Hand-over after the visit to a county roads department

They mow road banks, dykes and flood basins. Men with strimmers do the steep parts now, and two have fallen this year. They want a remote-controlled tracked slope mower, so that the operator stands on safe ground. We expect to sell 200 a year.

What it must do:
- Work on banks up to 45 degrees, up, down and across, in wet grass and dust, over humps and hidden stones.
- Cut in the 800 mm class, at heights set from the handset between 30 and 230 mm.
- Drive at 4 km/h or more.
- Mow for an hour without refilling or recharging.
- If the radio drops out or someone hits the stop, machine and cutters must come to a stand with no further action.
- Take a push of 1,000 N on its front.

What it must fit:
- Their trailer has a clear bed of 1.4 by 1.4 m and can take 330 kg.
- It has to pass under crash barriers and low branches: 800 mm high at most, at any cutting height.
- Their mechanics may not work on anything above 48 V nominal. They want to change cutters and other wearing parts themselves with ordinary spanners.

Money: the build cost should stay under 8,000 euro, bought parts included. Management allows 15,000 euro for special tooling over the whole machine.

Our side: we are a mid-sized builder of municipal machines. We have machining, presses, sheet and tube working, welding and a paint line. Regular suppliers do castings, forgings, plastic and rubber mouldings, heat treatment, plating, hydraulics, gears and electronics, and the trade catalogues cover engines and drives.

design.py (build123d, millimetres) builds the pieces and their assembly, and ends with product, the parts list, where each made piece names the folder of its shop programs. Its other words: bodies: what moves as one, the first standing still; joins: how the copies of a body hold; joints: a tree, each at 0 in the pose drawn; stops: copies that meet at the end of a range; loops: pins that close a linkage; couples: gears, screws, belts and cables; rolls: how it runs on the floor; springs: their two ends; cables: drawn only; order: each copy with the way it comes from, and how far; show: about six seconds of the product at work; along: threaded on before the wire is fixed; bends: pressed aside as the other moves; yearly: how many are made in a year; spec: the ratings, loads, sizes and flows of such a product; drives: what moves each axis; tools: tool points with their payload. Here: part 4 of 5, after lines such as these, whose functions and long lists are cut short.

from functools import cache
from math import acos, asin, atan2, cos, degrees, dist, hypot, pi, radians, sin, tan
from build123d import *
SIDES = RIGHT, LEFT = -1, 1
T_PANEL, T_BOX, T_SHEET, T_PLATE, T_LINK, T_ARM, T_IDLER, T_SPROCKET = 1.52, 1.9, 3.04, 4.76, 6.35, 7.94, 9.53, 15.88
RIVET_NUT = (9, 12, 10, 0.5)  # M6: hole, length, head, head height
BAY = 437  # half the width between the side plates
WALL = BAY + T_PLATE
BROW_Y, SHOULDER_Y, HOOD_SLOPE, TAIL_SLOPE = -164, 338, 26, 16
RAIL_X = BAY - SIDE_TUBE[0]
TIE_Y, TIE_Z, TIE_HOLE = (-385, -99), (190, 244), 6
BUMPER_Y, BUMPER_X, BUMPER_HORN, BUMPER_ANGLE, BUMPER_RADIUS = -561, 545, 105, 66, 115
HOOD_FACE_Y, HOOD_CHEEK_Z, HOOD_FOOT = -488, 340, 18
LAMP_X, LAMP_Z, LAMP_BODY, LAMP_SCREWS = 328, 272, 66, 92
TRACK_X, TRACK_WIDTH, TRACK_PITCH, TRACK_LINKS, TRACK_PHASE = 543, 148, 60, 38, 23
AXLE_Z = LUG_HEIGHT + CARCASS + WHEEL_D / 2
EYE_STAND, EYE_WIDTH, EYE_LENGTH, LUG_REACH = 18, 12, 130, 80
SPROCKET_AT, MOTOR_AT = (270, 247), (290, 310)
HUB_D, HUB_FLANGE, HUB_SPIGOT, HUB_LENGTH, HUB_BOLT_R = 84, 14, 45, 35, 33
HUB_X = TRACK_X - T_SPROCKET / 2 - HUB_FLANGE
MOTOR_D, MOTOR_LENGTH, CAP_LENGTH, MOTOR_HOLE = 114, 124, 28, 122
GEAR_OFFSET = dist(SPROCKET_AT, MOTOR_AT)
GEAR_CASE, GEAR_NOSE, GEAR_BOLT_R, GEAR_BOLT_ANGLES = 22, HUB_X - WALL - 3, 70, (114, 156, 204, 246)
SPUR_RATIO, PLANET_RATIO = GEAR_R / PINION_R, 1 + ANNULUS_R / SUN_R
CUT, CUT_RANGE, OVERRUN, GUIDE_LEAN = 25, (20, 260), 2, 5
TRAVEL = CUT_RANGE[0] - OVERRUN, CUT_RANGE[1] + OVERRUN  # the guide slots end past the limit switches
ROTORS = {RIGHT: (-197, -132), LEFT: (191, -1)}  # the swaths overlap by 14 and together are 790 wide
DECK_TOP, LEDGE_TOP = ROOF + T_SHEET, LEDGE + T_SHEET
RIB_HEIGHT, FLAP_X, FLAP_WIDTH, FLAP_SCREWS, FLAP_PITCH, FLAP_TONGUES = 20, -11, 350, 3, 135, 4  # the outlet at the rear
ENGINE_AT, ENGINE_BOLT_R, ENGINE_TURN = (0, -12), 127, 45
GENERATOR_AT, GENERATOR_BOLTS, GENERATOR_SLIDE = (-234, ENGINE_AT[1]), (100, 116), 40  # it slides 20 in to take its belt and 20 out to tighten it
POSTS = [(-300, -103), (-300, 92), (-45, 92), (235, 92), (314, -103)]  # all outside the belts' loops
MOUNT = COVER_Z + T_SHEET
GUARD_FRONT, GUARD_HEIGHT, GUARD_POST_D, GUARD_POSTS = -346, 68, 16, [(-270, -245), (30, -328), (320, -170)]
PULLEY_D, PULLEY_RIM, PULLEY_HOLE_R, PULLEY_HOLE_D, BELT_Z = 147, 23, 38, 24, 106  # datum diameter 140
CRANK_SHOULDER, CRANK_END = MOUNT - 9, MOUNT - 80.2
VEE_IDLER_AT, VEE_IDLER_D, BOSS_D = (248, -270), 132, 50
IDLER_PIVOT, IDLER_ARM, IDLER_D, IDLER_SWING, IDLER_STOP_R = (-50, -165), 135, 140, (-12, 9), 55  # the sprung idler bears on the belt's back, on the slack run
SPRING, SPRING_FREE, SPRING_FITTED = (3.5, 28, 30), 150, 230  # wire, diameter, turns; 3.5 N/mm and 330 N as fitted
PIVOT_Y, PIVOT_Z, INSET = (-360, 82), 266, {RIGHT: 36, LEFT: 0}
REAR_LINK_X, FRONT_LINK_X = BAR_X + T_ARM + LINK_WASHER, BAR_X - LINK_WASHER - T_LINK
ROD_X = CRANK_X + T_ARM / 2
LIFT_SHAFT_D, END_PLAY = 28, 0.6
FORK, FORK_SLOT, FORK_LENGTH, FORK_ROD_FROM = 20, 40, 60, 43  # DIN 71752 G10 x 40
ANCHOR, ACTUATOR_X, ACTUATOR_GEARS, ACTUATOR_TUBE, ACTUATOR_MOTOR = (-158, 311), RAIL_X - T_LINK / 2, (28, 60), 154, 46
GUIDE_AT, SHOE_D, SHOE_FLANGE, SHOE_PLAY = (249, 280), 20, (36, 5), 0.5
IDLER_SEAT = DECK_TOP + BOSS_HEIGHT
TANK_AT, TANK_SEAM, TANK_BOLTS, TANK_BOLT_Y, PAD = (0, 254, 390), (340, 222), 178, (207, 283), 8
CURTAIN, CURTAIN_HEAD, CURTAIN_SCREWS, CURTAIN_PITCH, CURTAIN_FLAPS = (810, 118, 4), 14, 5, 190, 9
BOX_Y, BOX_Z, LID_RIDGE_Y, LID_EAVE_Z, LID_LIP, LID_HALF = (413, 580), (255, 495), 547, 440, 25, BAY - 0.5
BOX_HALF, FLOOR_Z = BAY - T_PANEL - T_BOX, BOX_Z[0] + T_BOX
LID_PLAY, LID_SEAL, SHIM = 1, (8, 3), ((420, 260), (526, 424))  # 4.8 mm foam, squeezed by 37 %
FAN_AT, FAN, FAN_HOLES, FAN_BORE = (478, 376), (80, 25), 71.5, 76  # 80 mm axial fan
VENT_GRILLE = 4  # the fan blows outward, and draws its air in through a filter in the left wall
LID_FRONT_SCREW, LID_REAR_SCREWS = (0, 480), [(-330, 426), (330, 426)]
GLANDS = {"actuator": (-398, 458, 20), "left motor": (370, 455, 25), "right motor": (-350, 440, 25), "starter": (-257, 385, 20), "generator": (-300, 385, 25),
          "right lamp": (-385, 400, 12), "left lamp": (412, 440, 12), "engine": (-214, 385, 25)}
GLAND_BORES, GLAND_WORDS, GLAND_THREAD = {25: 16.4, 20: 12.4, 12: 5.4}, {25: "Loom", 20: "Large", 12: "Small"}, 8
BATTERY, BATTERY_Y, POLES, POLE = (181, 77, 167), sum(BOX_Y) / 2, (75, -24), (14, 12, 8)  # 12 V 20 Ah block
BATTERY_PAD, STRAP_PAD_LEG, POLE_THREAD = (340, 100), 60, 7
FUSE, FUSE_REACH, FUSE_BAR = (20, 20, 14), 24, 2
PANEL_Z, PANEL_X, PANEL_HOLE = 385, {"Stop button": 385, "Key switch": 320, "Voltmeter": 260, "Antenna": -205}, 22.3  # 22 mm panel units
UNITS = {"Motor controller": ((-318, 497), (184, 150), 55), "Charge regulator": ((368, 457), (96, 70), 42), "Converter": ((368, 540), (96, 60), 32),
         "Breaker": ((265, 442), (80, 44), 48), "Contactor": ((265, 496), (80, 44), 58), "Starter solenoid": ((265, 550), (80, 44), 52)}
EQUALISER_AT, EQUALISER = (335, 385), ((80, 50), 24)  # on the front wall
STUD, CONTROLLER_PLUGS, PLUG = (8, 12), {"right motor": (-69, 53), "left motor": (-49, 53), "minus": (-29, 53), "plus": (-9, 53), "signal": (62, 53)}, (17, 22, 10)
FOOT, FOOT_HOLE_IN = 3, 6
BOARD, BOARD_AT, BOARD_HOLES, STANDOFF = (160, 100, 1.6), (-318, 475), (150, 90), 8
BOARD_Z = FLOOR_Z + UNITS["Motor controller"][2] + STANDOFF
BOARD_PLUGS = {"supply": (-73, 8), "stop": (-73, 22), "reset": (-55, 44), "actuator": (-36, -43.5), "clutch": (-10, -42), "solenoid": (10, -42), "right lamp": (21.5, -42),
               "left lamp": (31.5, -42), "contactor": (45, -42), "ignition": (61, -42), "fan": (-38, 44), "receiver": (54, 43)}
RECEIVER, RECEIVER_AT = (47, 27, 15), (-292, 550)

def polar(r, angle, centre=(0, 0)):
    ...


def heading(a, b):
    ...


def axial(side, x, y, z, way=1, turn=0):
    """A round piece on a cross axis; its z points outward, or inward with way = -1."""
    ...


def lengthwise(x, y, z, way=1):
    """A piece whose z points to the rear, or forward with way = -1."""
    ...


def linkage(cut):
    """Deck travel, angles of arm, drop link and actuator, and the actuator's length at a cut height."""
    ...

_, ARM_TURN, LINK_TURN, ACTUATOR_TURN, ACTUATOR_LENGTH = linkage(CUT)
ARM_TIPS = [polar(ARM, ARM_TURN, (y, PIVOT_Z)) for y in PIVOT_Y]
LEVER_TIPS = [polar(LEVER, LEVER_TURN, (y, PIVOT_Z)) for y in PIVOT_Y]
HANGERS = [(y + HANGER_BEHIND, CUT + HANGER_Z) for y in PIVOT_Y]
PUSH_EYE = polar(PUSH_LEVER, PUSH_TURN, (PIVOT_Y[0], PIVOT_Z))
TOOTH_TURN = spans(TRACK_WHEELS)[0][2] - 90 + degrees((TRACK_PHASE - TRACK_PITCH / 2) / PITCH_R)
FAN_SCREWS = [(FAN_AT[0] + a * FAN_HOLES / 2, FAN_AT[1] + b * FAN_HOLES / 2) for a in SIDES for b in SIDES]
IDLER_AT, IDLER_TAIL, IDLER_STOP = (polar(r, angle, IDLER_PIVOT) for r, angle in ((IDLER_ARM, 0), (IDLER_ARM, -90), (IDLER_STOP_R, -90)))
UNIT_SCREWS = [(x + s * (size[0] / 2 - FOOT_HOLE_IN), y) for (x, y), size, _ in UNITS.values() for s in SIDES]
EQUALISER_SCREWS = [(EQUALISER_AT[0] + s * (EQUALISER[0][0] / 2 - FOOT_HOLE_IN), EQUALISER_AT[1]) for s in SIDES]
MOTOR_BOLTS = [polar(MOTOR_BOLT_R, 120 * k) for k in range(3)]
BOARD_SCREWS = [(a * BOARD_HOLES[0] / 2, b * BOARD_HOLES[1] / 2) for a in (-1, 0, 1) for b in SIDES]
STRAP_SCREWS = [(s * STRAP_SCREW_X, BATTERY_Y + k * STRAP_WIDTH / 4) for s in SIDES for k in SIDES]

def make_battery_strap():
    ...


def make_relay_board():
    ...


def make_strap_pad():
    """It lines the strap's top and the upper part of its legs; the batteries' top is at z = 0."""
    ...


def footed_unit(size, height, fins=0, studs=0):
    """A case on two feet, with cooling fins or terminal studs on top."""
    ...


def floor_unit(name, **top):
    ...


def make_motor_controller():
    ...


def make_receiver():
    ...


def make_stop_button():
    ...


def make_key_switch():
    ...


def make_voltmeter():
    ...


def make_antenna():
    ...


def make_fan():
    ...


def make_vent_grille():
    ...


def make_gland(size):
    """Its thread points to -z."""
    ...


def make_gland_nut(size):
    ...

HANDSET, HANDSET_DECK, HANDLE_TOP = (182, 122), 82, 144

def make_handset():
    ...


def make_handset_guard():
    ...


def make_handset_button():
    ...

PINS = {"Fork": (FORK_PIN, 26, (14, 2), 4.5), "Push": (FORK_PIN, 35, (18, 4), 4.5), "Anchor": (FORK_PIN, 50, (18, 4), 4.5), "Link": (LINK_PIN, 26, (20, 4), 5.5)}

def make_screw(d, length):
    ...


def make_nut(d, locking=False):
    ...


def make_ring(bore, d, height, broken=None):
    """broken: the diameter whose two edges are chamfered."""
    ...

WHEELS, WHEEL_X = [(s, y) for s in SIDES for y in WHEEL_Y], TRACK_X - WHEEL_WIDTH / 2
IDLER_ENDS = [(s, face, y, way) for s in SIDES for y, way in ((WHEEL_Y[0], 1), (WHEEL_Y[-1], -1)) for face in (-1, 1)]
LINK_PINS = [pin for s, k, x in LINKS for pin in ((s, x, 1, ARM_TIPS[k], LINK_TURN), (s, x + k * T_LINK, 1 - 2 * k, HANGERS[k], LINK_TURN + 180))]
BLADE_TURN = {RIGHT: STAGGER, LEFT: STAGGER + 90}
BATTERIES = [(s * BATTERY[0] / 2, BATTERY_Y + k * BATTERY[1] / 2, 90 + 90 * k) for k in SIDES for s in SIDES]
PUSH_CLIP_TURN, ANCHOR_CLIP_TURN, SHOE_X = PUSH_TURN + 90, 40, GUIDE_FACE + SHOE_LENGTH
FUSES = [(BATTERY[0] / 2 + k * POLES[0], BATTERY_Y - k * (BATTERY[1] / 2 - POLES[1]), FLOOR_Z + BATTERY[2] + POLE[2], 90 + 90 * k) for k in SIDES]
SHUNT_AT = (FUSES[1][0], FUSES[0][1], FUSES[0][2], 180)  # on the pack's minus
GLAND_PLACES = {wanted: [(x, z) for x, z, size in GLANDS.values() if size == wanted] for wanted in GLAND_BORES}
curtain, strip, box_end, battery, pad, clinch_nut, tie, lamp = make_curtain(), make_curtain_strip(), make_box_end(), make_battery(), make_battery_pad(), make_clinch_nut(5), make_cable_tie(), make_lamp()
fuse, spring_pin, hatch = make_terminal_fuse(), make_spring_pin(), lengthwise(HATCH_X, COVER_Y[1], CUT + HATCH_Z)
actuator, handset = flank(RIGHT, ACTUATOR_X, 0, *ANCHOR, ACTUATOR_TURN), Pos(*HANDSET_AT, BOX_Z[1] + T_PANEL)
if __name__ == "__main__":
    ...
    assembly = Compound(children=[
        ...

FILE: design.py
        lengthwise(LID_FRONT_SCREW[0], BOX_Y[0] - LID_PLAY - T_PANEL, LID_FRONT_SCREW[1], -1) * make_screw(5, 10),  # Lid screw-1
        *[lengthwise(x, BOX_Y[1] + T_PANEL, z) * make_screw(5, 10) for x, z in LID_REAR_SCREWS],  # Lid screw
        *[Location((x, y, FLOOR_Z), turn) * battery for x, y, turn in BATTERIES],  # Battery
        *[lengthwise(0, BATTERY_Y + k * BATTERY[1], FLOOR_Z + BATTERY[2] / 2, k) * pad for k in SIDES],  # Battery pad
        Pos(0, BATTERY_Y, FLOOR_Z) * make_battery_strap(),  # Battery strap-1
        Pos(0, BATTERY_Y, FLOOR_Z + BATTERY[2]) * make_strap_pad(),  # Strap pad-1
        Location(FUSES[0][:3], FUSES[0][3]) * fuse,  # Starter fuse-1
        Location(FUSES[1][:3], FUSES[1][3]) * fuse,  # Key fuse-1
        Location(SHUNT_AT[:3], SHUNT_AT[3]) * fuse,  # Battery shunt-1
        *[Pos(x, y, z + FUSE_BAR) * make_screw(5, 8) for x, y, z, _ in (*FUSES, SHUNT_AT)],  # Pole screw
        *[Pos(*at, FLOOR_Z + T_BOX) * make_screw(5, 10) for at in STRAP_SCREWS],  # Strap screw
        Pos(*UNITS["Motor controller"][0], FLOOR_Z) * make_motor_controller(),  # Motor controller-1
        Pos(*UNITS["Charge regulator"][0], FLOOR_Z) * floor_unit("Charge regulator", fins=8),  # Charge regulator-1
        Pos(*UNITS["Converter"][0], FLOOR_Z) * floor_unit("Converter", fins=7),  # Converter-1
        Pos(*UNITS["Breaker"][0], FLOOR_Z) * floor_unit("Breaker", studs=2),  # Breaker-1
        Pos(*UNITS["Contactor"][0], FLOOR_Z) * floor_unit("Contactor", studs=2),  # Contactor-1
        Pos(*UNITS["Starter solenoid"][0], FLOOR_Z) * floor_unit("Starter solenoid", studs=2),  # Starter solenoid-1
        *[Pos(*at, FLOOR_Z + FOOT) * make_screw(4, 8) for at in UNIT_SCREWS],  # Unit screw
        lengthwise(EQUALISER_AT[0], BOX_Y[0] + T_BOX, EQUALISER_AT[1]) * footed_unit(*EQUALISER),  # Equaliser-1
        *[lengthwise(x, BOX_Y[0] + T_BOX + FOOT, z) * make_screw(4, 8) for x, z in EQUALISER_SCREWS],  # Unit screw
        Pos(*BOARD_AT, BOARD_Z) * make_relay_board(),  # Relay board-1
        *[Pos(*BOARD_AT, BOARD_Z + BOARD[2]) * Pos(*at) * make_screw(3, 8) for at in BOARD_SCREWS],  # Board screw
        Pos(*RECEIVER_AT, BOARD_Z - STANDOFF) * make_receiver(),  # Receiver-1
        lengthwise(PANEL_X["Stop button"], BOX_Y[1], PANEL_Z) * make_stop_button(),  # Stop button-1
        lengthwise(PANEL_X["Key switch"], BOX_Y[1], PANEL_Z) * make_key_switch(),  # Key switch-1
        lengthwise(PANEL_X["Voltmeter"], BOX_Y[1], PANEL_Z) * make_voltmeter(),  # Voltmeter-1
        lengthwise(PANEL_X["Antenna"], BOX_Y[1], PANEL_Z) * make_antenna(),  # Antenna-1
        *[lengthwise(x, BOX_Y[1] - T_BOX, PANEL_Z, -1) * make_ring(22, 29, 6) for x in PANEL_X.values()],  # Panel nut
        axial(RIGHT, BOX_HALF, *FAN_AT, -1) * make_fan(),  # Fan-1
        *[axial(RIGHT, WALL, *at) * make_screw(4, 40) for at in FAN_SCREWS],  # Fan screw
        *[axial(RIGHT, BOX_HALF - FAN[1], *at, -1) * make_nut(4, True) for at in FAN_SCREWS],  # Fan nut
        axial(LEFT, BOX_HALF, *FAN_AT, -1) * make_vent_grille(),  # Vent grille-1
        *[axial(LEFT, WALL, *at) * make_screw(4, 20) for at in FAN_SCREWS],  # Vent screw
        *[axial(LEFT, BOX_HALF - VENT_GRILLE, *at, -1) * make_nut(4, True) for at in FAN_SCREWS],  # Vent nut
        *[lengthwise(x, BOX_Y[0], z, -1) * make_gland(25) for x, z in GLAND_PLACES[25]],  # Loom gland
        *[lengthwise(x, BOX_Y[0] + T_BOX, z) * make_gland_nut(25) for x, z in GLAND_PLACES[25]],  # Loom gland nut
        *[lengthwise(x, BOX_Y[0], z, -1) * make_gland(20) for x, z in GLAND_PLACES[20]],  # Large gland
        *[lengthwise(x, BOX_Y[0] + T_BOX, z) * make_gland_nut(20) for x, z in GLAND_PLACES[20]],  # Large gland nut
        *[lengthwise(x, BOX_Y[0], z, -1) * make_gland(12) for x, z in GLAND_PLACES[12]],  # Small gland
        *[lengthwise(x, BOX_Y[0] + T_BOX, z) * make_gland_nut(12) for x, z in GLAND_PLACES[12]],  # Small gland nut
        handset * make_handset(),  # Handset-1
        handset * make_handset_guard(),  # Handset guard-1
        handset * Pos(-8, -40, HANDSET_DECK) * make_handset_button(),  # Handset button-1
    ])


PAINT, ZINC, BLACK, CAST = "#3b3e44 paint", "zinc steel", "black plastic", "#9a9c9f paint"
STEEL, STRONG = "mild steel S235", "structural steel S355"
MOTOR, GEARBOX = "brushless motor 48 V 1.8 kW 5000 rpm with Hall sensors and 8 N m spring brake", "offset spur and planetary gearbox 42:1 with 25 mm keyed shaft"
ENGINE = "vertical-shaft petrol engine 452 cc 16 hp with electric starter, muffler, fuel pump and fuel shut-off solenoid"
ACTUATOR = "linear actuator 12 V 6000 N, 65 mm stroke, 170 mm closed, self-locking, with limit switches"
GENERATOR, CLUTCH = "permanent-magnet generator 48 V 2500 W with SPA pulley and slotted foot", "electric blade clutch and brake 12 V 48 W 100 N m, 1 inch bore, with B pulley"
FLAT_IDLER, VEE_IDLER = "flanged flat belt idler 140 mm with sealed bearing", "V-belt idler B 132 mm with sealed bearing"
TANK, RADIO = "steel fuel tank 7 L with sump, tap, cap and gauge", "radio handset 2.4 GHz with two joysticks"


def made(names, material, finish, **more):
    return {name: {"folder": name.lower().replace(" ", "_"), "material": material, "finish": finish, **more} for name in names.split(", ")}


def bought(name, finish, material, grams, **more):
    return {"bought": name, "finish": finish, "material": material, "grams": grams, **more}


def thread(d, pitch, start, end, male=False):
    return {"male": male, "d": d, "pitch": pitch, "from": list(start), "to": list(end)}


def tapped(d, pitch, places, top, bottom):
    return [thread(d, pitch, (*at, top), (*at, bottom)) for at in places]


def copies(name, *numbers):
    return [f"{name}-{n}" for n in numbers]


def every(name, last, first=1):
    return copies(name, *range(first, last + 1))


def share(name, each, k):
    """The copies of the k-th unit (from 1), where each unit has so many."""
    return every(name, each * k, each * (k - 1) + 1)


def put(names, way=None, travel=40):
    return {"put": names.split(", ") if isinstance(names, str) else names, **({"from": list(way), "travel": travel} if way else {})}


def put_by(names, *moves):
    return {**put(names), "path": [list(move) for move in moves]}


def group(name, steps, way, travel):
    return [{"group": name, "steps": steps}, put("@" + name, way, travel)]


def across(side):
    return side, 0, 0


def along(angle):
    return 0, *polar(1, angle)


UP, DOWN, FORE, AFT = (0, 0, 1), (0, 0, -1), (0, -1, 0), (0, 1, 0)
HOOD_NORMAL = along(90 + HOOD_SLOPE)
NUMBERED = [(1, RIGHT, "right"), (2, LEFT, "left")]
WHEEL_NAMES = [f"{side} {place}" for _, _, side in NUMBERED for place in ("front idler", "front roller", "rear roller", "rear idler")]
LINK_NAMES = [f"{side} {place} link" for _, _, side in NUMBERED for place in ("front", "rear")]
GEARBOX_PARTS = {"Gear case": 1, "Output shaft": 1, "Pinion": 1, "Gear wheel": 1, "Planet": 3, "Carrier bearing": 1, "Output bearing": 1, "Output seal": 1}
MOTOR_PARTS = {"Motor can": 1, "Motor stator": 1, "Motor rotor": 1, "Hall board": 1, "Brake magnet": 1, "Motor bearing": 2, "Motor cap": 1}
ENGINE_PARTS = [f"{name}-1" for name in ("Engine block", "Crankshaft", "Fan shroud", "Screen ring", "Fan screen", "Oil cap", "Starter", "Muffler", "Air box",
                                         "Engine regulator", "Oil filter", "Engine plug", "Choke lever")]
# Hexagon bolts are class 8.8. Screws without a lock nut or lock washer are set with medium thread-locker, which is not drawn
STANDARD = {
    "ISO4017 M6x10": "Hood bolt", "ISO4017 M6x12": "Guard bolt, Hatch bolt", "ISO4017 M6x16": "Curtain bolt, Flap bolt", "ISO4017 M6x20": "Generator bolt", "ISO4017 M6x25": "Tank bolt",
    "ISO4017 M8x16": "Blade bolt, Cover bolt", "ISO4017 M8x20": "Gearbox bolt, Box bolt, Bumper bolt, Housing bolt", "ISO4017 M8x25": "Spring bolt",
    "ISO4017 M8x30": "Sprocket bolt", "ISO4017 M10x20": "Pulley bolt, Engine bolt", "ISO4017 M10x25": "Axle bolt, Hub bolt", "ISO4017 M10x35": "Pivot bolt",
    "ISO4017 M10x40": "Guide bolt, Idler bolt", "ISO4017 M10x45": "Adjuster bolt", "ISO4032 M8": "Spring nut",
    "ISO4032 M10": "Adjuster nut, Fork nut", "ISO10511 M4": "Lamp nut, Fan nut, Vent nut", "ISO7040 M6": "Tank nut", "ISO7040 M8": "Box nut", "ISO7040 M10": "Guide nut, Idler nut",
    "ISO7045 M3x8": "Board screw", "ISO7045 M4x8": "Unit screw", "ISO7045 M4x12": "Lamp screw", "ISO7045 M4x20": "Vent screw", "ISO7045 M4x40": "Fan screw",
    "ISO7045 M5x8": "Cover screw, Pole screw", "ISO7045 M5x10": "Lid screw, Strap screw",
    "ISO7089 M6": "Hood washer, Generator washer, Tank washer", "ISO7089 M8": "Gearbox washer", "ISO7089 M10": "Adjuster washer, Anchor washer, Push washer, Guide shim",
    "ISO7089 M12": "Link washer", "CLINCH M4": "Unit nut", "CLINCH M5": "Clinch nut, Cover nut", "CLINCH M6": "Generator nut, Hatch nut"}
PANEL_THREAD = [thread(22, 1.5, (0, 0, 0), (0, 0, -16), True)]
CONTROLLER_AT = UNITS["Motor controller"][0]

pieces = {
    **made("Hoop, Top rail, Nose rail, Side rail, Cross member, Bumper socket, Bumper stay", STEEL, PAINT),
    **made("Side plate", STRONG, PAINT),
    **made("Right track beam, Left track beam, Hood tab, Actuator lug, "
           "Right tank bracket, Left tank bracket, Tank brace, Curtain strip, Deck top, Deck skirt, Outlet skirt, Deck rib, Flap strip, Hanger bar, "
           "Post, Belt cover, Guard post, Stop pin, Idler boss, Spring post, Rear guard, Housing ring, Roof hatch", STEEL, PAINT),
    **made("Lower rail, Beam stub, Bumper, Adjuster lug, Guide tower, Lift shaft, Lift arm, Tie lever, Push lever, Bell crank, Right crank hub, Left crank hub, Drop link, Idler arm", STRONG, PAINT),
    **made("Hood, Box tray, Box back, Box end, Box lid, Box shim, Battery strap, Belt guard, Belt hatch", "steel DC01", PAINT),
    **made("Wheel, Axle, Axle spacer, Sprocket hub, Shaft pin, Right crank pin, Left crank pin, Spindle, Spindle housing, Spindle pulley, Engine pulley, "
           "Bearing spacer, Pulley spacer, Tie rod", "steel C45", ZINC),
    **made("Sprocket", "wear steel 450 HB", ZINC),
    **made("Blade", "alloy steel 42CrMo4", "blackened steel"),
    **made("Guide shoe, Idler bush", "phosphor bronze", "bronze", folder="guide_shoe"),
    **made("Curtain, Outlet flap", "rubber NR", "black rubber"),
    **made("Relay board", "FR4", "green plastic"),
    **made("Deck brace", STEEL, PAINT),
    **{name: {"bought": size} for size, names in STANDARD.items() for name in names.split(", ")},
    # Their wider play leaves the balls free once the rings are pressed
    **{f"{place} bearing {ring}": bought(f"sealed ball bearing {size}-2RS {play}", "steel", "bearing steel 100Cr6", grams)
       for place, size, play, weights in (("Wheel", 6204, "C3", (68, 38)), ("Spindle", 6205, "C4", (80, 48))) for ring, grams in zip(("outer", "inner"), weights)},
    "Fork": bought("clevis DIN 71752 G10 x 40, yellow zinc", "brass", "steel", 110, threads=[thread(10, 1.5, (FORK_LENGTH, 0, 0), (FORK_SLOT, 0, 0))]),
    "Adjuster": bought(f"eye bolt DIN 444 M10 x {EYE_LENGTH}", "blackened steel", "steel", 100, threads=[thread(10, 1.5, (25, 0, 0), (EYE_LENGTH, 0, 0), True)]),
    "Adjuster spacer": bought("spacer sleeve 10.5 x 22 x 12", ZINC, "steel", 28),
    "Crank bolt": bought("hexagon bolt 7/16-20 UNF x 1 inch", ZINC, "steel", 30, threads=[thread(11.11, 1.27, (0, 0, 0), (0, 0, -25.4), True)]),
    **{name: bought("wide washer 11.5 x 40 x 4", ZINC, "steel", 36) for name in ("Hub washer", "Pulley washer", "Idler washer")},

    "Guide washer": bought("wide washer DIN 440 11 x 34 x 3", ZINC, "steel", 19),
    "Axle washer": bought("wide washer ISO 7093 10.5 x 30 x 2.5", ZINC, "steel", 12),
    "Bumper washer": bought("wide washer 8.4 x 20 x 1.5", ZINC, "steel", 3),
    "Bumper plug": bought("ribbed tube plug 20 x 25", BLACK, "PE", 3),
    "Blade washer": bought("wedge-lock washer pair DIN 25201 M8", ZINC, "steel", 2),
    "Rivet nut": bought("rivet nut M6, small head, knurled", ZINC, "steel", 3, threads=[thread(6, 1, (0, 0, RIVET_NUT[3]), (0, 0, -RIVET_NUT[1]))]),
    "Spring pin": bought("slotted spring pin ISO 8752 4 x 28", "blackened steel", "spring steel", 2),
    "Sprocket key": bought("parallel key DIN 6885 A 8 x 7 x 28", "steel", "steel", 12),
    "Spindle key": bought("parallel key DIN 6885 A 8 x 7 x 18", "steel", "steel", 7),
    "Crank key": bought("parallel key 1/4 x 1/4 x 2 1/2 inch", "steel", "steel", 20),
    "Wheel circlip": bought("circlip DIN 472 47 x 1.75", "blackened steel", "spring steel", 7, flexible=True),
    "Shaft bush": bought("flanged solid bronze bush ISO 4379 16 x 22 x 15 with graphite plugs", "bronze", "phosphor bronze", 28),
    "Crank bush": bought("flanged sintered bronze bush ISO 2795 16 x 22 x 32", "bronze", "sintered bronze", 43),
    "Fork pin": bought("clevis pin 10 x 26 for a DIN 71752 fork", ZINC, "steel", 18),
    "Push pin": bought("clevis pin ISO 2341 B 10 x 35", ZINC, "steel", 29),
    "Anchor pin": bought("clevis pin ISO 2341 B 10 x 50", ZINC, "steel", 38),
    "Link pin": bought("clevis pin ISO 2341 B 12 x 26", ZINC, "steel", 32),
    "Small clip": bought("R-clip 2.5 mm for a 10 mm pin", ZINC, "spring steel", 4, flexible=True),
    "Anchor clip": bought("long R-clip 2.5 mm for a 10 mm pin", ZINC, "spring steel", 5, flexible=True),
    "Link clip": bought("R-clip 2.5 mm for a 12 mm pin", ZINC, "spring steel", 4, flexible=True),
    "Crank clip": bought("R-clip 3.5 mm for a 16 mm pin", "brass", "spring steel", 11, flexible=True),
    "Track": bought("rubber track 148 x 60 x 38 with steel cores and cords", "#45484c rubber", "rubber", 11500),
    "Gear case": bought(GEARBOX, CAST, "aluminium", 1900, threads=tapped(8, 1.25, [polar(GEAR_BOLT_R, a) for a in GEAR_BOLT_ANGLES], 0, 17)
                        + tapped(5, 0.8, [(GEAR_OFFSET + x, y) for x, y in MOTOR_BOLTS], 0, 14)),
    "Output shaft": bought(GEARBOX, "steel", "steel", 950, threads=tapped(10, 1.5, [(0, 0)], HUB_X - WALL + HUB_LENGTH - 1, HUB_X - WALL + HUB_LENGTH - 24)),
    "Motor bolt": bought("motor through bolt M5 x 150, socket head", ZINC, "steel", 25, threads=[thread(5, 0.8, (0, 0, -125), (0, 0, -150), True)]),
    "Pinion": bought(GEARBOX, "blackened steel", "steel", 25),
    "Gear wheel": bought(GEARBOX, "blackened steel", "steel", 867),
    "Planet": bought(GEARBOX, "blackened steel", "steel", 193),
    "Carrier bearing": bought(GEARBOX, "steel", "steel", 110),
    "Output bearing": bought(GEARBOX, "steel", "steel", 115),
    "Output seal": bought(GEARBOX, "black rubber", "rubber NBR", 15),
    "Motor can": bought(MOTOR, "black paint", "steel", 1500),
    "Motor stator": bought(MOTOR, "copper", "steel", 2800),
    "Motor rotor": bought(MOTOR, "steel", "steel", 1700),
    "Hall board": bought(MOTOR, "green plastic", "FR4", 22),
    "Brake magnet": bought(MOTOR, ZINC, "steel", 600),
    "Motor bearing": bought(MOTOR, "steel", "steel", 30),
    "Motor cap": bought(MOTOR, CAST, "aluminium", 550),
    "Actuator body": bought(ACTUATOR, "black paint", "aluminium", 1100),
    "Actuator motor": bought(ACTUATOR, "#25272a paint", "steel", 800),
    "Actuator rod": bought(ACTUATOR, "stainless steel", "stainless steel", 150),
    "Engine block": bought(ENGINE, "#55575b paint", "aluminium", 15500, threads=tapped(10, 1.5, [polar(ENGINE_BOLT_R, ENGINE_TURN + 90 * k) for k in range(4)], 0, 18)),
    "Crankshaft": bought(ENGINE, "blackened steel", "steel", 10500, threads=tapped(11.11, 1.27, [(0, 0)], CRANK_END - MOUNT, CRANK_END + 24 - MOUNT)),
    "Fan shroud": bought(ENGINE, "#2a2b2e plastic", "PP", 900),
    "Screen ring": bought(ENGINE, "#e8423c plastic", "PP", 55),
    "Fan screen": bought(ENGINE, "#38393c plastic", "PP", 50),
    "Oil cap": bought(ENGINE, "#ecd035 plastic", "PA6", 35),
    "Starter": bought(ENGINE, "black paint", "steel", 1900),
    "Muffler": bought(ENGINE, "blackened steel", "steel", 1700),
    "Air box": bought(ENGINE, BLACK, "PP", 700),
    "Engine regulator": bought(ENGINE, "aluminium", "aluminium", 90),
    "Oil filter": bought(ENGINE, CAST, "steel", 180),
    "Engine plug": bought(ENGINE, "white plastic", "PA6", 4),
    "Choke lever": bought(ENGINE, "#ecd035 plastic", "PA6", 3),
    "Clutch pulley": bought(CLUTCH, ZINC, "steel", 2500),
    "Clutch coil": bought(CLUTCH, "blackened steel", "steel", 1200),
    "Grommet": bought("grommet 5.4 x 12 for 3 mm sheet", "black rubber", "rubber EPDM", 1),
    "Generator": bought(GENERATOR, "black paint", "aluminium", 3600),
    "Generator rotor": bought(GENERATOR, "steel", "steel", 3400),
    "Idler sleeve": bought(FLAT_IDLER, ZINC, "steel", 60),
    "Idler wheel": bought(FLAT_IDLER, ZINC, "steel", 620),
    "Vee idler sleeve": bought(VEE_IDLER, ZINC, "steel", 60),
    "Vee idler wheel": bought(VEE_IDLER, ZINC, "steel", 480),
    "Idler spring": bought(f"extension spring {SPRING[0]} x {SPRING[1]} x {SPRING_FREE}, free length {SPRING_FREE}, {SPRING[2]} turns", ZINC, "spring steel", 185),
    "Blade belt": bought("wrapped aramid mower V-belt B 17 x 2180", "black rubber", "rubber", 400),
    "Generator belt": bought("V-belt XPA 782", "black rubber", "rubber", 95),
    "Fuel tank": bought(TANK, "#e0141e paint", "steel", 2100),
    "Fuel cap": bought(TANK, "#38393c plastic", "PA6", 70),
    "Fuel gauge": bought(TANK, BLACK, "PA6", 40),
    "Gauge window": bought(TANK, "#dfe4ea plastic", "PC", 1),
    "Fuel tap": bought(TANK, ZINC, "zinc", 45),
    "Tank pad": bought("rubber mounting pad 6.5 x 20 x 10", "black rubber", "rubber NBR", 3),  # drawn squeezed by 20 %
    "Headlamp": bought("LED work lamp 12 V 9 W IP67", "#e9edf2 plastic", "PC", 170),
    "Cable tie": bought("cable tie 3.6 x 200", BLACK, "PA6", 1, flexible=True),
    **{f"{word} gland": bought(f"cable gland M{size} x 1.5 IP68", BLACK, "PA6", size // 2, threads=[thread(size, 1.5, (0, 0, 0), (0, 0, -GLAND_THREAD), True)]) for size, word in GLAND_WORDS.items()},
    **{f"{word} gland nut": bought(f"gland lock nut M{size} x 1.5", BLACK, "PA6", size // 10, threads=[thread(size, 1.5, (0, 0, 0), (0, 0, 5))]) for size, word in GLAND_WORDS.items()},
    "Battery pad": bought("self-adhesive foam pad 340 x 100 x 6.4", "black rubber", "foam", 25),
    "Lid seal": bought("self-adhesive closed-cell foam strip 190 x 8 x 4.8", "black rubber", "foam", 1),
    "Lid washer": bought("self-adhesive sealing washer 5.3 x 15 x 1.2", "black rubber", "rubber EPDM", 1),  # drawn squeezed
    "Strap pad": bought("self-adhesive foam strip 490 x 50 x 6.4", "black rubber", "foam", 18),
    "Battery": bought("sealed lead-acid battery 12 V 20 Ah", "#26282b plastic", "ABS", 6000, threads=tapped(
        5, 0.8, [(s * POLES[0], POLES[1]) for s in SIDES], BATTERY[2] + POLE[2], BATTERY[2] + POLE[2] - POLE_THREAD)),
    **{f"{name} fuse": bought(f"battery terminal fuse 58 V {amps} A with holder", "red plastic", "PA6-GF30 V0", 30) for name, amps in (("Starter", 150), ("Key", 30))},
    "Motor controller": bought("two-channel brushless motor controller 48 V 2 x 60 A with brake outputs", "aluminium", "aluminium", 1500, threads=tapped(
        3, 0.5, [(BOARD_AT[0] - CONTROLLER_AT[0] + a, BOARD_AT[1] - CONTROLLER_AT[1] + b) for a, b in BOARD_SCREWS], BOARD_Z - FLOOR_Z, BOARD_Z - FLOOR_Z - STANDOFF)),
    "Charge regulator": bought("three-phase rectifier and charge regulator 48 V 50 A with 60 A output fuse and shunt input, battery current set to 6 A", "aluminium", "aluminium", 420),
    "Battery shunt": bought("battery pole shunt 200 A", BLACK, "PA6-GF30 V0", 40),
    "Equaliser": bought("battery equaliser for four 12 V blocks, 5 A, with fused leads", BLACK, "ABS", 200),
    "Converter": bought("DC converter 48 V to 12 V 20 A with fuse", "aluminium", "aluminium", 300),
    "Breaker": bought("DC circuit breaker 48 V 120 A", BLACK, "PA6-GF30 V0", 150),
    "Contactor": bought("DC contactor 48 V 150 A, 12 V coil", "#d8d8d2 plastic", "PA6-GF30 V0", 330),
    "Starter solenoid": bought("starter solenoid 12 V 150 A", "brass", "steel", 200),
    "Receiver": bought("radio receiver 2.4 GHz, 10 channels, with failsafe", "#1c4a3a plastic", "ABS", 18),
    "Stop button": bought("emergency stop button 22 mm, normally closed, 20 A", "red plastic", "PA6", 55, threads=PANEL_THREAD),
    "Key switch": bought("key switch 22 mm 20 A, off, on and spring-return reset", "chrome", "zinc", 70, threads=PANEL_THREAD),
    "Voltmeter": bought("panel voltmeter 22 mm 60 V", BLACK, "PC", 20, threads=PANEL_THREAD),
    "Antenna": bought("panel antenna 2.4 GHz, 22 mm stud, with coaxial lead", BLACK, "ABS", 35, threads=PANEL_THREAD),
    "Panel nut": bought("knurled panel nut M22 x 1.5", BLACK, "PA6", 3, threads=[thread(22, 1.5, (0, 0, 0), (0, 0, 6))]),
    "Fan": bought("fan 80 x 25, 12 V 2 W", BLACK, "PBT-GF30", 80),
    "Vent grille": bought("air inlet grille 80 x 80 with filter mat", BLACK, "ABS", 16),
    "Handset": bought(RADIO, "#2e2c2e plastic", "PA6", 850),
    "Handset guard": bought(RADIO, "#ffa412 plastic", "PA6", 220),
    "Handset button": bought(RADIO, "#e5383b plastic", "PA6", 15),
}

bodies = {
    "frame": [],
    "deck": [*[f"{name}-1" for name in ("Deck top", "Deck skirt", "Outlet skirt", "Deck rib", "Deck brace", "Outlet flap", "Flap strip", "Belt cover", "Belt guard", "Belt hatch", "Roof hatch", "Grommet", "Generator",
                                        "Clutch coil", "Idler bush", "Pivot bolt", "Idler washer", "Idler nut", "Idler boss", "Vee idler sleeve", "Spring post", "Idler spring",
                                        "Blade belt", "Generator belt")],
             "Idler bolt-2", "Spring nut-2", "Spring bolt-2", *[name for name in ENGINE_PARTS if name != "Crankshaft-1"], *every("Housing bolt", 8), *every("Hatch nut", 6), *every("Hatch bolt", 6), *every("Flap bolt", FLAP_SCREWS),
             *[copy for places, names in ((POSTS, ("Post", "Cover bolt")), (GUARD_POSTS, ("Guard post", "Guard bolt"))) for name in names for copy in every(name, len(places))],
             *[copy for name in ("Hanger bar", "Guide tower", "Spindle housing", "Housing ring", "Stop pin", "Cover nut", "Cover screw") for copy in every(name, 2)],
             *[copy for name in ("Spindle bearing outer", "Engine bolt", "Generator washer", "Generator bolt", "Generator nut") for copy in every(name, 4)]],
    "crankshaft": ["Crankshaft-1", "Crank key-1", "Engine pulley-1", "Clutch pulley-1", "Pulley washer-3", "Crank bolt-1"],
    "generator": ["Generator rotor-1"],
    "idler arm": ["Idler arm-1", "Idler sleeve-1", "Idler bolt-1", "Spring nut-1", "Spring bolt-1"],
    "belt idler": ["Idler wheel-1"],
    "vee idler": ["Vee idler wheel-1"],
    "lift shaft": ["Lift shaft-1", "Push pin-1", "Push washer-1", "Small clip-5", *[copy for name in ("Lift arm", "Tie lever", "Push lever", "Shaft pin", "Spring pin") for copy in every(name, 2)]],
    "actuator": ["Actuator body-1", "Actuator motor-1"],
    "actuator rod": ["Actuator rod-1"],
    **{name: [f"Wheel-{k}", f"Wheel circlip-{k}", *share("Wheel bearing outer", 2, k)] for k, name in enumerate(WHEEL_NAMES, 1)},
    **{name: [f"Drop link-{k}", *[copy for part in ("Link washer", "Link pin", "Link clip") for copy in share(part, 2, k)]] for k, name in enumerate(LINK_NAMES, 1)},
}


def hinge(name, on, moves, at, axis=(1, 0, 0), **more):
    return {"name": name, "type": "hinge", "on": on, "moves": moves, "at": list(at), "axis": list(axis), **more}


def swing(angle):
    values = [angle(linkage(cut)) - angle(linkage(CUT)) for cut in range(TRAVEL[0], TRAVEL[1] + 1)]
    return [round(min(values), 2), round(max(values), 2)]


FRONT_PIVOT, REAR_PIVOT = ((y, PIVOT_Z) for y in PIVOT_Y)
joints = [
    {"name": "deck lift", "type": "slide", "on": "frame", "moves": "deck", "at": [TANK_AT[0], *GUIDE_AT], "axis": list(along(90 - GUIDE_LEAN)), "range": swing(lambda v: v[0])},
    hinge("crankshaft", "deck", "crankshaft", (*ENGINE_AT, CUT + MOUNT), DOWN),
    hinge("generator", "deck", "generator", (*GENERATOR_AT, CUT + MOUNT), DOWN),
    hinge("idler arm", "deck", "idler arm", (*IDLER_PIVOT, CUT + IDLER_SEAT), UP, range=list(IDLER_SWING), holds_by="load"),  # the belt holds it against the spring
    hinge("belt idler", "idler arm", "belt idler", (*IDLER_AT, CUT + BELT_Z), DOWN),
    hinge("vee idler", "deck", "vee idler", (*VEE_IDLER_AT, CUT + BELT_Z), DOWN),
    hinge("lift shaft", "frame", "lift shaft", (0, *FRONT_PIVOT), range=swing(lambda v: v[1])),
    hinge("actuator swing", "frame", "actuator", (-ACTUATOR_X, *ANCHOR), range=swing(lambda v: v[3])),
    {"name": "actuator stroke", "type": "slide", "on": "actuator", "moves": "actuator rod", "at": [-ACTUATOR_X, *polar(ACTUATOR_TUBE, ACTUATOR_TURN, ANCHOR)],
     "axis": list(along(ACTUATOR_TURN)), "range": swing(lambda v: v[4])},
    *[hinge(name, "frame", name, (s * TRACK_X, y, AXLE_Z)) for name, (s, y) in zip(WHEEL_NAMES, WHEELS)],
]
loops = [{"between": ["actuator rod", "lift shaft"], "at": [-ACTUATOR_X, *PUSH_EYE], "axis": [1, 0, 0]}]
couples = [
    {"follows": "generator", "drive": "crankshaft", "between": ["Generator rotor-1", "Engine pulley-1"], "belt": "Generator belt-1"},
    # The blade belt's ratios hold while the clutch is engaged
    {"follows": "belt idler", "drive": "crankshaft", "between": ["Idler wheel-1", "Clutch pulley-1"], "belt": "Blade belt-1", "crossed": True},
    {"follows": "vee idler", "drive": "crankshaft", "between": ["Vee idler wheel-1", "Clutch pulley-1"], "belt": "Blade belt-1"},
]
drives = [
    {"joint": "deck lift", "by": ["Actuator body-1", "Actuator rod-1"], "rated": 1150, "peak": 1410, "speed": 13, "brake": True},
    {"joint": "crankshaft", "by": ["Engine block-1", "Crankshaft-1"], "rated": 27, "peak": 31, "speed": 21600},
]
UNIT_NUTS, EQUALISER_NUTS = every("Unit nut", len(UNIT_SCREWS)), every("Unit nut", len(UNIT_SCREWS) + 2, len(UNIT_SCREWS) + 1)
joins = [
    *[[f"{rail}-{k}", f"{side}-{n}", "weld"] for rail, side, count in (("Top rail", "Hoop", 2), ("Cross member", "Lower rail", 2), ("Nose rail", "Bumper socket", 1))
      for k in range(1, count + 1) for n in (1, 2)],
    ["Actuator lug-1", "Side rail-1", "weld"], ["Right tank bracket-1", "Cross member-2", "weld"], ["Left tank bracket-1", "Cross member-2", "weld"],
    ["Deck rib-1", "Deck top-1", "weld"], *[[nut, "Belt cover-1", "press"] for nut in every("Cover nut", 2) + every("Generator nut", 4)],
    *[[copy, "Deck top-1", "weld"] for copy in ("Deck skirt-1", "Outlet skirt-1", "Idler boss-1", "Spring post-1", "Stop pin-2", *every("Housing ring", 2), *every("Guard post", len(GUARD_POSTS)))],
    ["Stop pin-1", "Belt cover-1", "weld"], ["Deck rib-1", "Outlet skirt-1", "weld"], *[[nut, "Deck top-1", "press"] for nut in every("Hatch nut", 6)],
    *[["Deck brace-1", copy, "weld"] for copy in ("Deck top-1", "Deck skirt-1", "Outlet skirt-1")],
    ["Guide tower-1", "Outlet skirt-1", "weld"], ["Guide tower-2", "Deck skirt-1", "weld"],
    *[[nut, "Box tray-1", "press"] for nut in UNIT_NUTS + EQUALISER_NUTS], ["Strap pad-1", "Battery strap-1", "glue"],
    *[[post, "Belt cover-1", "weld"] for post in every("Post", len(POSTS))], ["Deck skirt-1", "Outlet skirt-1", "weld"], ["Box back-1", "Box tray-1", "weld"],
    *[[nut, "Box back-1" if nut in copies("Clinch nut", 2, 3) else "Box tray-1", "press"] for nut in every("Clinch nut", 7)],
    ["Battery pad-1", "Box tray-1", "glue"], ["Battery pad-2", "Box back-1", "glue"], ["Lid washer-1", "Box tray-1", "glue"],
    ["Anchor clip-1", "Anchor pin-1", "clamp"], ["Small clip-5", "Push pin-1", "clamp"],
    *[[f"Small clip-{k}", f"Fork pin-{k}", "clamp"] for k in range(1, 5)], *[[f"Link clip-{k}", f"Link pin-{k}", "clamp"] for k in range(1, 9)],
    *[[f"Wheel bearing outer-{k}", f"Wheel-{(k + 1) // 2}", "press"] for k in range(1, 17)],
    ["Receiver-1", "Motor controller-1", "glue"],  # by double-sided foam tape, which is not drawn
    ["Handset-1", "Box lid-1", "rests"],
]
for n, s, side in NUMBERED:
    title = side.title()
    bodies |= {
        f"{side} sprocket": [*[f"{name}-{n}" for name in ("Output shaft", "Sprocket key", "Sprocket hub", "Sprocket", "Hub washer", "Hub bolt")], *share("Sprocket bolt", 4, n), *share("Planet", 3, n)],
        f"{side} gear wheel": [f"Gear wheel-{n}"],
        f"{side} rotor": [f"Motor rotor-{n}", f"Pinion-{n}"],
        f"{side} blade": [*[f"{name}-{n}" for name in ("Spindle", "Bearing spacer", "Pulley spacer", "Spindle key", "Spindle pulley", "Pulley washer", "Pulley bolt", "Blade")],
                          *[copy for name in ("Blade washer", "Blade bolt", "Spindle bearing inner") for copy in share(name, 2, n)]],
        f"{side} crank": [f"Bell crank-{n}", f"{title} crank hub-1", f"{title} crank pin-1", f"Crank clip-{n}"],
        f"{side} tie rod": [f"Tie rod-{n}", *[copy for name in ("Fork", "Fork nut", "Fork pin", "Small clip") for copy in share(name, 2, n)]],
    }
    rod_x, link_x = s * (ROD_X - INSET[s]), [s * (x - INSET[s] + T_LINK / 2) for x in (FRONT_LINK_X, REAR_LINK_X)]
    joints += [
        hinge(f"{side} sprocket", "frame", f"{side} sprocket", (s * WALL, *SPROCKET_AT)),
        hinge(f"{side} gear wheel", "frame", f"{side} gear wheel", (s * WALL, *SPROCKET_AT)),
        hinge(f"{side} rotor", "frame", f"{side} rotor", (s * WALL, *MOTOR_AT)),
        hinge(f"{side} blade", "deck", f"{side} blade", (*ROTORS[s], CUT + DECK_TOP), DOWN),
        hinge(f"{side} crank", "frame", f"{side} crank", (s * RAIL_X, *REAR_PIVOT), range=swing(lambda v: v[1])),
        hinge(f"{side} tie rod", "lift shaft", f"{side} tie rod", (rod_x, *LEVER_TIPS[0]), range=swing(lambda v: -v[1])),
        *[hinge(f"{side} {end} link", on, f"{side} {end} link", (link_x[k], *ARM_TIPS[k]), range=swing(lambda v: v[2] - v[1]))
          for k, (end, on) in enumerate((("front", "lift shaft"), ("rear", f"{side} crank")))],
    ]
    loops += [{"between": [f"{side} tie rod", f"{side} crank"], "at": [rod_x, *LEVER_TIPS[1]], "axis": [1, 0, 0]},
              *[{"between": [f"{side} {end} link", "deck"], "at": [link_x[k], *HANGERS[k]], "axis": [1, 0, 0]} for k, end in enumerate(("front", "rear"))]]
    couples += [
        {"follows": f"{side} gear wheel", "drive": f"{side} sprocket", "ratio": PLANET_RATIO, "between": [f"Gear wheel-{n}", f"Output shaft-{n}"], "unit": True},
        {"follows": f"{side} rotor", "drive": f"{side} gear wheel", "ratio": -SPUR_RATIO, "between": [f"Pinion-{n}", f"Gear wheel-{n}"], "unit": True},
        {"follows": f"{side} blade", "drive": "crankshaft", "between": [f"Spindle pulley-{n}", "Clutch pulley-1"], "belt": "Blade belt-1"},
        *[{"follows": WHEEL_NAMES[k - 1], "drive": f"{side} sprocket", "between": [f"Wheel-{k}", f"Sprocket-{n}"], "belt": f"Track-{n}"} for k in range(4 * n - 3, 4 * n + 1)]]
    # 3.4 N m rated and 4.7 N m at the controller's limit, 42:1, 94 % efficient; 119 rpm is 4.3 km/h
    drives.append({"joint": f"{side} sprocket", "by": [f"Motor stator-{n}", f"Motor rotor-{n}"], "rated": 134, "peak": 186, "speed": 714, "brake": True})
    joins += [
        *[[f"{name}-{n}", f"Side plate-{n}", "weld"] for name in ("Hoop", "Lower rail", "Side rail", "Bumper socket")], [f"Bumper socket-{n}", f"Hoop-{n}", "weld"],
        *[[stub, other, "weld"] for stub in share("Beam stub", 3, n) for other in (f"Side plate-{n}", f"{title} track beam-1")],
        ["Tank brace-1", f"{title} tank bracket-1", "weld"], ["Rear guard-1", f"Side plate-{n}", "weld"], *[[nut, f"Cross member-{n}", "crimp"] for nut in share("Rivet nut", CURTAIN_SCREWS, n)],
        *[[lug, f"{title} track beam-1", "weld"] for lug in share("Adjuster lug", 4, n)], *[[tab, f"Hoop-{n}", "weld"] for tab in share("Hood tab", 2, n)],
        [f"Bumper stay-{n}", "Bumper-1", "weld"], [f"Bell crank-{n}", f"{title} crank hub-1", "weld"],
        *[[f"{name}-{n}", "Lift shaft-1", "weld"] for name in ("Lift arm", "Tie lever", "Push lever")],
        *[[f"{name}-{n}", "Deck top-1", "weld"] for name in ("Hanger bar", "Guide tower")], [f"Bumper plug-{n}", "Bumper-1", "press"], [f"Lid seal-{n}", "Box lid-1", "glue"],
        [f"Box end-{n}", "Box tray-1", "weld"], [f"Box end-{n}", "Box back-1", "weld"],
        [f"Shaft bush-{n}", f"Side plate-{n}", "press"], [f"Crank bush-{n}", f"Side plate-{n}", "press"], [f"Spring pin-{n}", "Lift shaft-1", "press"],
        *[[ring, f"Spindle housing-{n}", "press"] for ring in share("Spindle bearing outer", 2, n)], *[[ring, f"Spindle-{n}", "press"] for ring in share("Spindle bearing inner", 2, n)],
        *[[tie, f"Side plate-{n}", "tie"] for tie in share("Cable tie", 2, n)], [f"Crank clip-{n}", f"{title} crank pin-1", "clamp"], [f"Pinion-{n}", f"Motor rotor-{n}", "press"],
    ]


def frame_side(n, s, title):
    out, inward = across(s), across(-s)
    return [put(f"Side plate-{n}"), put(f"Hoop-{n}", out), put(f"Bumper socket-{n}", out), put(f"Lower rail-{n}, Side rail-{n}", inward), put(share("Hood tab", 2, n), inward),
            *[put("Actuator lug-1", inward)] * (s == RIGHT), put(share("Beam stub", 3, n), out), put(f"{title} track beam-1", out, 90), put(share("Adjuster lug", 4, n), DOWN)]


def bearing_pair(name, k, way):
    return [put(f"{name} bearing outer-{ring}, {name} bearing inner-{ring}", way) for ring in (2 * k - 1, 2 * k)]


def running_gear(n, s):
    out, inward, steps = across(s), across(-s), []
    for k in range(4 * n - 3, 4 * n + 1):
        steps += group(f"wheel {k}", [put(f"Wheel-{k}"), *bearing_pair("Wheel", k, out), put(f"Wheel circlip-{k}", out), put(f"Axle-{k}", inward, 80), put(f"Axle spacer-{k}", out)], DOWN, 130)
    for k in range(4 * n - 3, 4 * n + 1):
        _, face, _, way = IDLER_ENDS[k - 1]
        away, (end, middle), (near, far) = across(s * face), (FORE, AFT)[::way], (2 * k - 1, 2 * k)[::way]
        adjuster = [put(f"Adjuster-{k}"), put(f"Adjuster nut-{near}", middle, 70), put(f"Adjuster washer-{near}", middle, 70)]
        steps += [put(f"Axle washer-{k}", away), put(f"Axle bolt-{k}", away, 30), *group(f"adjuster {k}", adjuster, end, 70),
                  put(f"Adjuster washer-{far}", middle, 50), put(f"Adjuster nut-{far}", middle, 48), put(f"Adjuster spacer-{k}", DOWN), put(f"Adjuster bolt-{k}", away, 50)]
    sprocket = [put(f"Sprocket hub-{n}"), put(f"Sprocket-{n}", out), put(share("Sprocket bolt", 4, n), out)]
    gearbox, motor = ([copy for name, each in parts.items() for copy in share(name, each, n)] for parts in (GEARBOX_PARTS, MOTOR_PARTS))
    return [*steps, *group(f"gearmotor {n}", [put(gearbox), put(motor, inward, 30), put(share("Motor bolt", 3, n), inward, 165)], out, 170),
            *[put_by(share(name, 4, n), across(-45 * s), (0, 0, -300)) for name in ("Gearbox washer", "Gearbox bolt")],
            put(f"Sprocket key-{n}", along(TOOTH_TURN), 15), *group(f"sprocket {n}", sprocket, out, 60), put(f"Hub washer-{n}", out), put(f"Hub bolt-{n}", out)]


def lift_side(n, s, title):
    out, inward = across(s), across(-s)
    rod = [put(f"Tie rod-{n}"), put(f"Fork nut-{2 * n - 1}", FORE), put(f"Fork nut-{2 * n}", AFT), put(f"Fork-{2 * n - 1}", FORE), put(f"Fork-{2 * n}", AFT)]
    return [put(f"Shaft pin-{n}", out, 50), put(f"Spring pin-{n}", along(ARM_TURN), 30),
            *group(f"crank {n}", [put(f"{title} crank hub-1"), put(f"Bell crank-{n}", inward, 15), put(f"Drop link-{2 * n}", inward), *pin_link(4 * n - 1)], inward, 20),
            put(f"{title} crank pin-1", out, 90), put(f"Crank clip-{n}", along(ARM_TURN), 30),
            *group(f"tie rod {n}", rod, UP, 30), put(share("Fork pin", 2, n), inward, 30), put(f"Small clip-{2 * n - 1}", AFT, 20), put(f"Small clip-{2 * n}", FORE, 20)]


def spindle_steps(n, s):
    lower, upper = (f"Spindle bearing outer-{ring}, Spindle bearing inner-{ring}" for ring in (2 * n - 1, 2 * n))
    unit = [put(f"Spindle housing-{n}"), put(lower, DOWN), put(f"Bearing spacer-{n}", UP, 70), put(upper, UP), put(f"Spindle-{n}", DOWN, 110)]
    return [*group(f"spindle {n}", unit, DOWN, 80), put(share("Housing bolt", 4, n), DOWN, 25), put(f"Pulley spacer-{n}", UP),
            put(f"Spindle key-{n}", (*polar(1, BLADE_TURN[s]), 0), 15), put(f"Spindle pulley-{n}", UP), put(f"Pulley washer-{n}", UP), put(f"Pulley bolt-{n}", UP)]


# One of the pins is brought up from below, inside the lower rail
PIN_WAYS = {2: [(0, -90, 0), (0, 0, -300)]}


def pin_link(pin):
    side, _, way, _, turn = LINK_PINS[pin - 1]
    name, length = f"Link pin-{pin}", PINS["Link"][1]
    push = put_by(name, across(side * way * (length + 2)), *PIN_WAYS[pin]) if pin in PIN_WAYS else put(name, across(side * way), length - END_PLAY + 0.2)
    return [put(f"Link washer-{pin}", along(LINK_TURN + 90), 30), push, put(f"Link clip-{pin}", along(turn), 22)]


def both_sides(name, each, inward=False, travel=30):
    return [put(share(name, each, n), across(-s if inward else s), travel) for n, s, _ in NUMBERED]


shaft_steps = [put("Lift shaft-1"), *[put(f"{name}-{n}", across(s), 100) for n, s, _ in NUMBERED for name in ("Lift arm", "Tie lever")],
               put("Push lever-1", across(RIGHT)), put("Push lever-2", across(RIGHT)), put(copies("Drop link", 1, 3), DOWN, 60), *pin_link(1), *pin_link(5),
               put("Actuator body-1, Actuator motor-1, Actuator rod-1", UP, 60),
               put("Push pin-1", across(RIGHT), 40), put("Push washer-1", across(LEFT), 9), put("Small clip-5", along(PUSH_CLIP_TURN), 20)]
power_steps = [
    put("Belt cover-1"), put([*every("Post", len(POSTS)), "Stop pin-1"], DOWN), put(every("Generator nut", 4), DOWN, 10), put(every("Cover nut", 2), FORE, 10), put("Grommet-1", UP, 10),
    put("Generator-1, Generator rotor-1", UP, 60), put(every("Generator washer", 4), UP, 10), put(every("Generator bolt", 4), UP, 20),
    put(ENGINE_PARTS, UP, 130), put(every("Engine bolt", 4), DOWN, 25), put("Crank key-1", across(LEFT), 15), put("Engine pulley-1", DOWN, 80),
    {"put": ["Generator belt-1"], "in_place": "wound"},  # laid on with the generator slid in, before the clutch
    put("Clutch coil-1, Clutch pulley-1", DOWN, 60), put("Pulley washer-3", DOWN), put("Crank bolt-1", DOWN)]
idler_steps = [
    put("Idler bush-1", UP), put("Idler arm-1", UP), put("Pivot bolt-1", DOWN), put("Idler washer-1", UP), put("Idler nut-1", UP), put("Idler sleeve-1, Idler wheel-1", UP),
    put("Vee idler sleeve-1, Vee idler wheel-1", UP), put(every("Idler bolt", 2), UP, 45), put(every("Spring nut", 2), UP), put("Idler spring-1", UP), put(every("Spring bolt", 2), UP)]
deck_steps = [
    put("Deck top-1"), put("Deck skirt-1", DOWN, 90), put("Outlet skirt-1", DOWN, 90), put("Deck rib-1", DOWN, 90), put("Deck brace-1", DOWN, 90),
    put([*every("Hanger bar", 2), *every("Guide tower", 2), *every("Guard post", len(GUARD_POSTS)), *every("Housing ring", 2), "Idler boss-1", "Spring post-1", "Stop pin-2"], UP, 90),
    put(every("Hatch nut", 6), UP, 10),
    *spindle_steps(1, RIGHT), *spindle_steps(2, LEFT), *idler_steps, *group("power unit", power_steps, UP, 220), put(every("Cover bolt", len(POSTS)), DOWN, 40),
    {"put": ["Blade belt-1"], "in_place": "wound"},  # from the open front: under the clutch, over the pulleys, and last round the idler, swung back against its spring
    put("Belt guard-1", FORE, 230), put(every("Guard bolt", len(GUARD_POSTS)), UP, 15), put("Belt hatch-1", AFT, 10), put(every("Cover screw", 2), AFT, 12),
    put("Outlet flap-1", AFT, 20), put("Flap strip-1", AFT, 20), put(every("Flap bolt", FLAP_SCREWS), AFT, 20),
    put("Roof hatch-1", DOWN), put(every("Hatch bolt", 6), DOWN, 20),
    put(every("Blade", 2), DOWN), put(every("Blade washer", 4), DOWN, 10), put(every("Blade bolt", 4), DOWN, 20)]
box_steps = [
    put("Box tray-1"), put("Box back-1", AFT), *both_sides("Box end", 1), put("Clinch nut-1", AFT, 10), put(copies("Clinch nut", 2, 3), FORE, 10), put(every("Clinch nut", 7, 4), DOWN, 10),
    put(UNIT_NUTS, DOWN, 10), put(EQUALISER_NUTS, FORE, 10), put("Battery pad-1", AFT, 10), put("Battery pad-2", FORE, 10), put("Lid washer-1", FORE, 10)]
order = [
    *frame_side(1, RIGHT, "Right"), put("Cross member-1, Cross member-2, Nose rail-1, Top rail-1, Top rail-2", across(LEFT)), *group("left side", frame_side(2, LEFT, "Left"), across(LEFT), 40),
    put("Right tank bracket-1, Left tank bracket-1", UP), put("Tank brace-1", AFT, 160), put("Rear guard-1", AFT, 120), put(share("Rivet nut", CURTAIN_SCREWS, 1), FORE, 15), put(share("Rivet nut", CURTAIN_SCREWS, 2), AFT, 15),
    *both_sides("Shaft bush", 1), *both_sides("Crank bush", 1, travel=35), *running_gear(1, RIGHT), *running_gear(2, LEFT),
    {"group": "lift shaft", "steps": shaft_steps}, put_by("@lift shaft", (0, 0, 27), (7, 0, 0), (0, 0, 60), (0, 280, 0), (0, 0, 450)),
    put("Anchor pin-1", across(LEFT), 50), put("Anchor washer-1", across(RIGHT)), put("Anchor washer-2", across(RIGHT)), put("Anchor clip-1", along(ANCHOR_CLIP_TURN), 20),
    *lift_side(1, RIGHT, "Right"), *lift_side(2, LEFT, "Left"),
    *group("deck", deck_steps, DOWN, 330), *[step for pin in (2, 4, 6, 8) for step in pin_link(pin)],
    put(every("Guide shim", 2), AFT, 200), put(every("Guide washer", 2), AFT, 200), *both_sides("Guide shoe", 1, travel=20), *both_sides("Guide bolt", 1, travel=42), *both_sides("Guide nut", 1, True),
    put(every("Tank pad", 4), UP), put_by("Fuel tank-1, Fuel cap-1, Fuel gauge-1, Gauge window-1, Fuel tap-1", (0, 0, 10), (0, 450, 0)),
    put(every("Tank bolt", 4), DOWN, 26), put(every("Tank washer", 4), UP, 15), put(every("Tank nut", 4), UP, 12),
    *group("box", box_steps, AFT, 180), put(every("Box shim", 2), UP, 280), *both_sides("Box bolt", 2), *both_sides("Box nut", 2, True, 16),
    put([f"{name}-1" for name in UNITS], UP, 100), put(every("Unit screw", len(UNIT_SCREWS)), UP, 12), put("Relay board-1, Receiver-1", UP), put(every("Board screw", len(BOARD_SCREWS)), UP, 12),
    put("Equaliser-1", UP, 140), put(every("Unit screw", len(UNIT_SCREWS) + 2, len(UNIT_SCREWS) + 1), AFT, 12), put("Fan-1", UP, 160), put(every("Fan screw", 4), across(RIGHT), 45), put(every("Fan nut", 4), across(LEFT), 12),
    put("Vent grille-1", UP, 160), put(every("Vent screw", 4), across(LEFT), 25), put(every("Vent nut", 4), across(RIGHT), 12),
    put([f"{name}-1" for name in PANEL_X], AFT, 50), put(every("Panel nut", len(PANEL_X)), FORE, 45),
    *[step for size, word in GLAND_WORDS.items() for step in (put(every(f"{word} gland", len(GLAND_PLACES[size])), FORE, 12), put(every(f"{word} gland nut", len(GLAND_PLACES[size])), AFT, 12))],
    *[put(battery, UP, 240) for battery in every("Battery", 4)], *group("strap", [put("Battery strap-1"), put("Strap pad-1", DOWN)], UP, 240), put(every("Strap screw", 4), UP, 12),
    put("Starter fuse-1, Key fuse-1, Battery shunt-1", UP), put(every("Pole screw", 3), UP, 12),
    *group("lid", [put("Box lid-1"), put(every("Lid seal", 2), DOWN)], UP, 40), put("Lid screw-1", FORE, 12), put(copies("Lid screw", 2, 3), AFT, 12),
    *[step for n, way in ((1, FORE), (2, AFT)) for step in (put(f"Curtain-{n}", way, 20), put(f"Curtain strip-{n}", way, 20), put(share("Curtain bolt", CURTAIN_SCREWS, n), way, 20))],
    {"put": every("Cable tie", 4), "in_place": "tied"},
    {"put": every("Track", 2), "in_place": "wound"},  # endless: levered on from the side with both idlers run in, then tensioned
    *group("bumper", [put("Bumper-1"), put(every("Bumper stay", 2), AFT), *[put(f"Bumper plug-{n}", (*polar(1, 90 - s * (90 - BUMPER_ANGLE)), 0), 15) for n, s, _ in NUMBERED]], FORE, 90),
    *[put_by(share(name, 2, n), (0, 0, 25), (s * 200, 0, 0)) for name in ("Bumper washer", "Bumper bolt") for n, s, _ in NUMBERED],
    *group("hood", [put("Hood-1"), put(every("Headlamp", 2), FORE), put(every("Lamp screw", 4), FORE, 15), put(every("Lamp nut", 4), AFT, 12)], HOOD_NORMAL, 100),
    put(every("Hood washer", 4), HOOD_NORMAL, 10), put(every("Hood bolt", 4), HOOD_NORMAL, 15), put("Handset-1, Handset guard-1, Handset button-1", UP),
]

INWARD, OUTWARD, RED, JACKET = {s: across(-s) for s in SIDES}, {s: across(s) for s in SIDES}, "red plastic", "black rubber"


def cable(d, finish, *stops):
    """Stops are (point, direction), on the frame unless a body's name comes first."""
    return {"d": d, "finish": finish, "through": [[stop[0] if len(stop) == 3 else "frame", list(stop[-2]), list(stop[-1])] for stop in stops]}


def arch(d, finish, start, end, crest):
    """A lead that rises from one terminal and drops on another."""
    way = (*polar(1, heading(start, end)), 0)
    reach = min(dist(start[:2], end[:2]) / 2, 45)
    tops = [(*polar(reach, heading(a, b), a), crest) for a, b in ((start, end), (end, start))]
    return cable(d, finish, (start, UP), *[(top, way) for top in tops[:1 + (reach == 45)]], (end, DOWN))


def pole(side, row, inner=False):
    return side * (BATTERY[0] / 2 + POLES[0] * (-1 if inner else 1)), BATTERY_Y + row * (BATTERY[1] / 2 - POLES[1]), FLOOR_Z + BATTERY[2] + POLE[2]

def stud(name, side, y=0):
    at, (length, _), height = UNITS[name]
    return at[0] + side * (length / 4 - FOOT_HOLE_IN), at[1] + y, FLOOR_Z + height + STUD[1] * (length < 90 and not y)


def controller(plug):
    return CONTROLLER_AT[0] + CONTROLLER_PLUGS[plug][0], CONTROLLER_AT[1] + CONTROLLER_PLUGS[plug][1], BOARD_Z - STANDOFF + PLUG[2]


def board(plug):
    return BOARD_AT[0] + BOARD_PLUGS[plug][0], BOARD_AT[1] + BOARD_PLUGS[plug][1], BOARD_Z + BOARD[2]


def panel(name, x=0):
    return PANEL_X[name] + x, BOX_Y[1] - 42, PANEL_Z


def through_gland(name):
    x, z, _ = GLANDS[name]
    return ((x, BOX_Y[0] + GLAND_THREAD, z), FORE), ((x, BOX_Y[0] - 22, z), FORE)


def to_lamp(side):
    """Down behind the side rail, forward through both ties and up to the lamp."""
    x, z = side * (BAY - 4.5), sum(TIE_Z) / 2
    return (((x, 208, 275), along(-110)), ((x, 140, z), FORE), *[((x, y, z), FORE) for y in TIE_Y[::-1]],
            ((side * 385, -415, 240), INWARD[side]), ((side * LAMP_X, HOOD_FACE_Y + 36, LAMP_Z), FORE))


MOTOR_LEAD = {s: (s * (WALL - MOTOR_LENGTH - 12), MOTOR_AT[0], MOTOR_AT[1] + MOTOR_D / 2 + 2.5) for s in SIDES}
PACK_PLUS, PACK_MINUS, ENGINE_Z = pole(LEFT, -1), pole(LEFT, 1), CUT + MOUNT
STARTER_FUSE, KEY_FUSE = ((*polar(FUSE_REACH, turn, (x, y)), z + FUSE[2]) for x, y, z, turn in FUSES)
RECEIVER_TOP = BOARD_Z - STANDOFF + RECEIVER[2]
SHUNT = (*polar(FUSE_REACH, SHUNT_AT[3], SHUNT_AT[:2]), SHUNT_AT[2] + FUSE[2] / 2)
SHUNT_END, SHUNT_SIDE = (SHUNT[0] - FUSE[0] / 2, *SHUNT[1:]), (SHUNT[0], SHUNT[1] - FUSE[1] / 2, SHUNT[2])
TAPS = [PACK_PLUS, pole(LEFT, -1, True), pole(RIGHT, -1), pole(RIGHT, 1, True), PACK_MINUS]  # 48, 36, 24, 12 and 0 V


def on_engine(x, y, z):
    return ENGINE_AT[0] + x, ENGINE_AT[1] + y, ENGINE_Z + z


def to_tap(k, x, y, z):
    """One of the equaliser's leads, to the side of a pole that faces the pack's middle."""
    start, way = (EQUALISER_AT[0] - 20 + 10 * k, BOX_Y[0] + T_BOX + EQUALISER[1], EQUALISER_AT[1]), 1 if y > BATTERY_Y else -1
    return cable(2, JACKET, (start, AFT), ((250, 480, 440), OUTWARD[RIGHT]), ((x + 22, y - way * 34, 440), OUTWARD[RIGHT]), ((x, y - way * POLE[1] / 2, z - 3), (0, way, 0)))
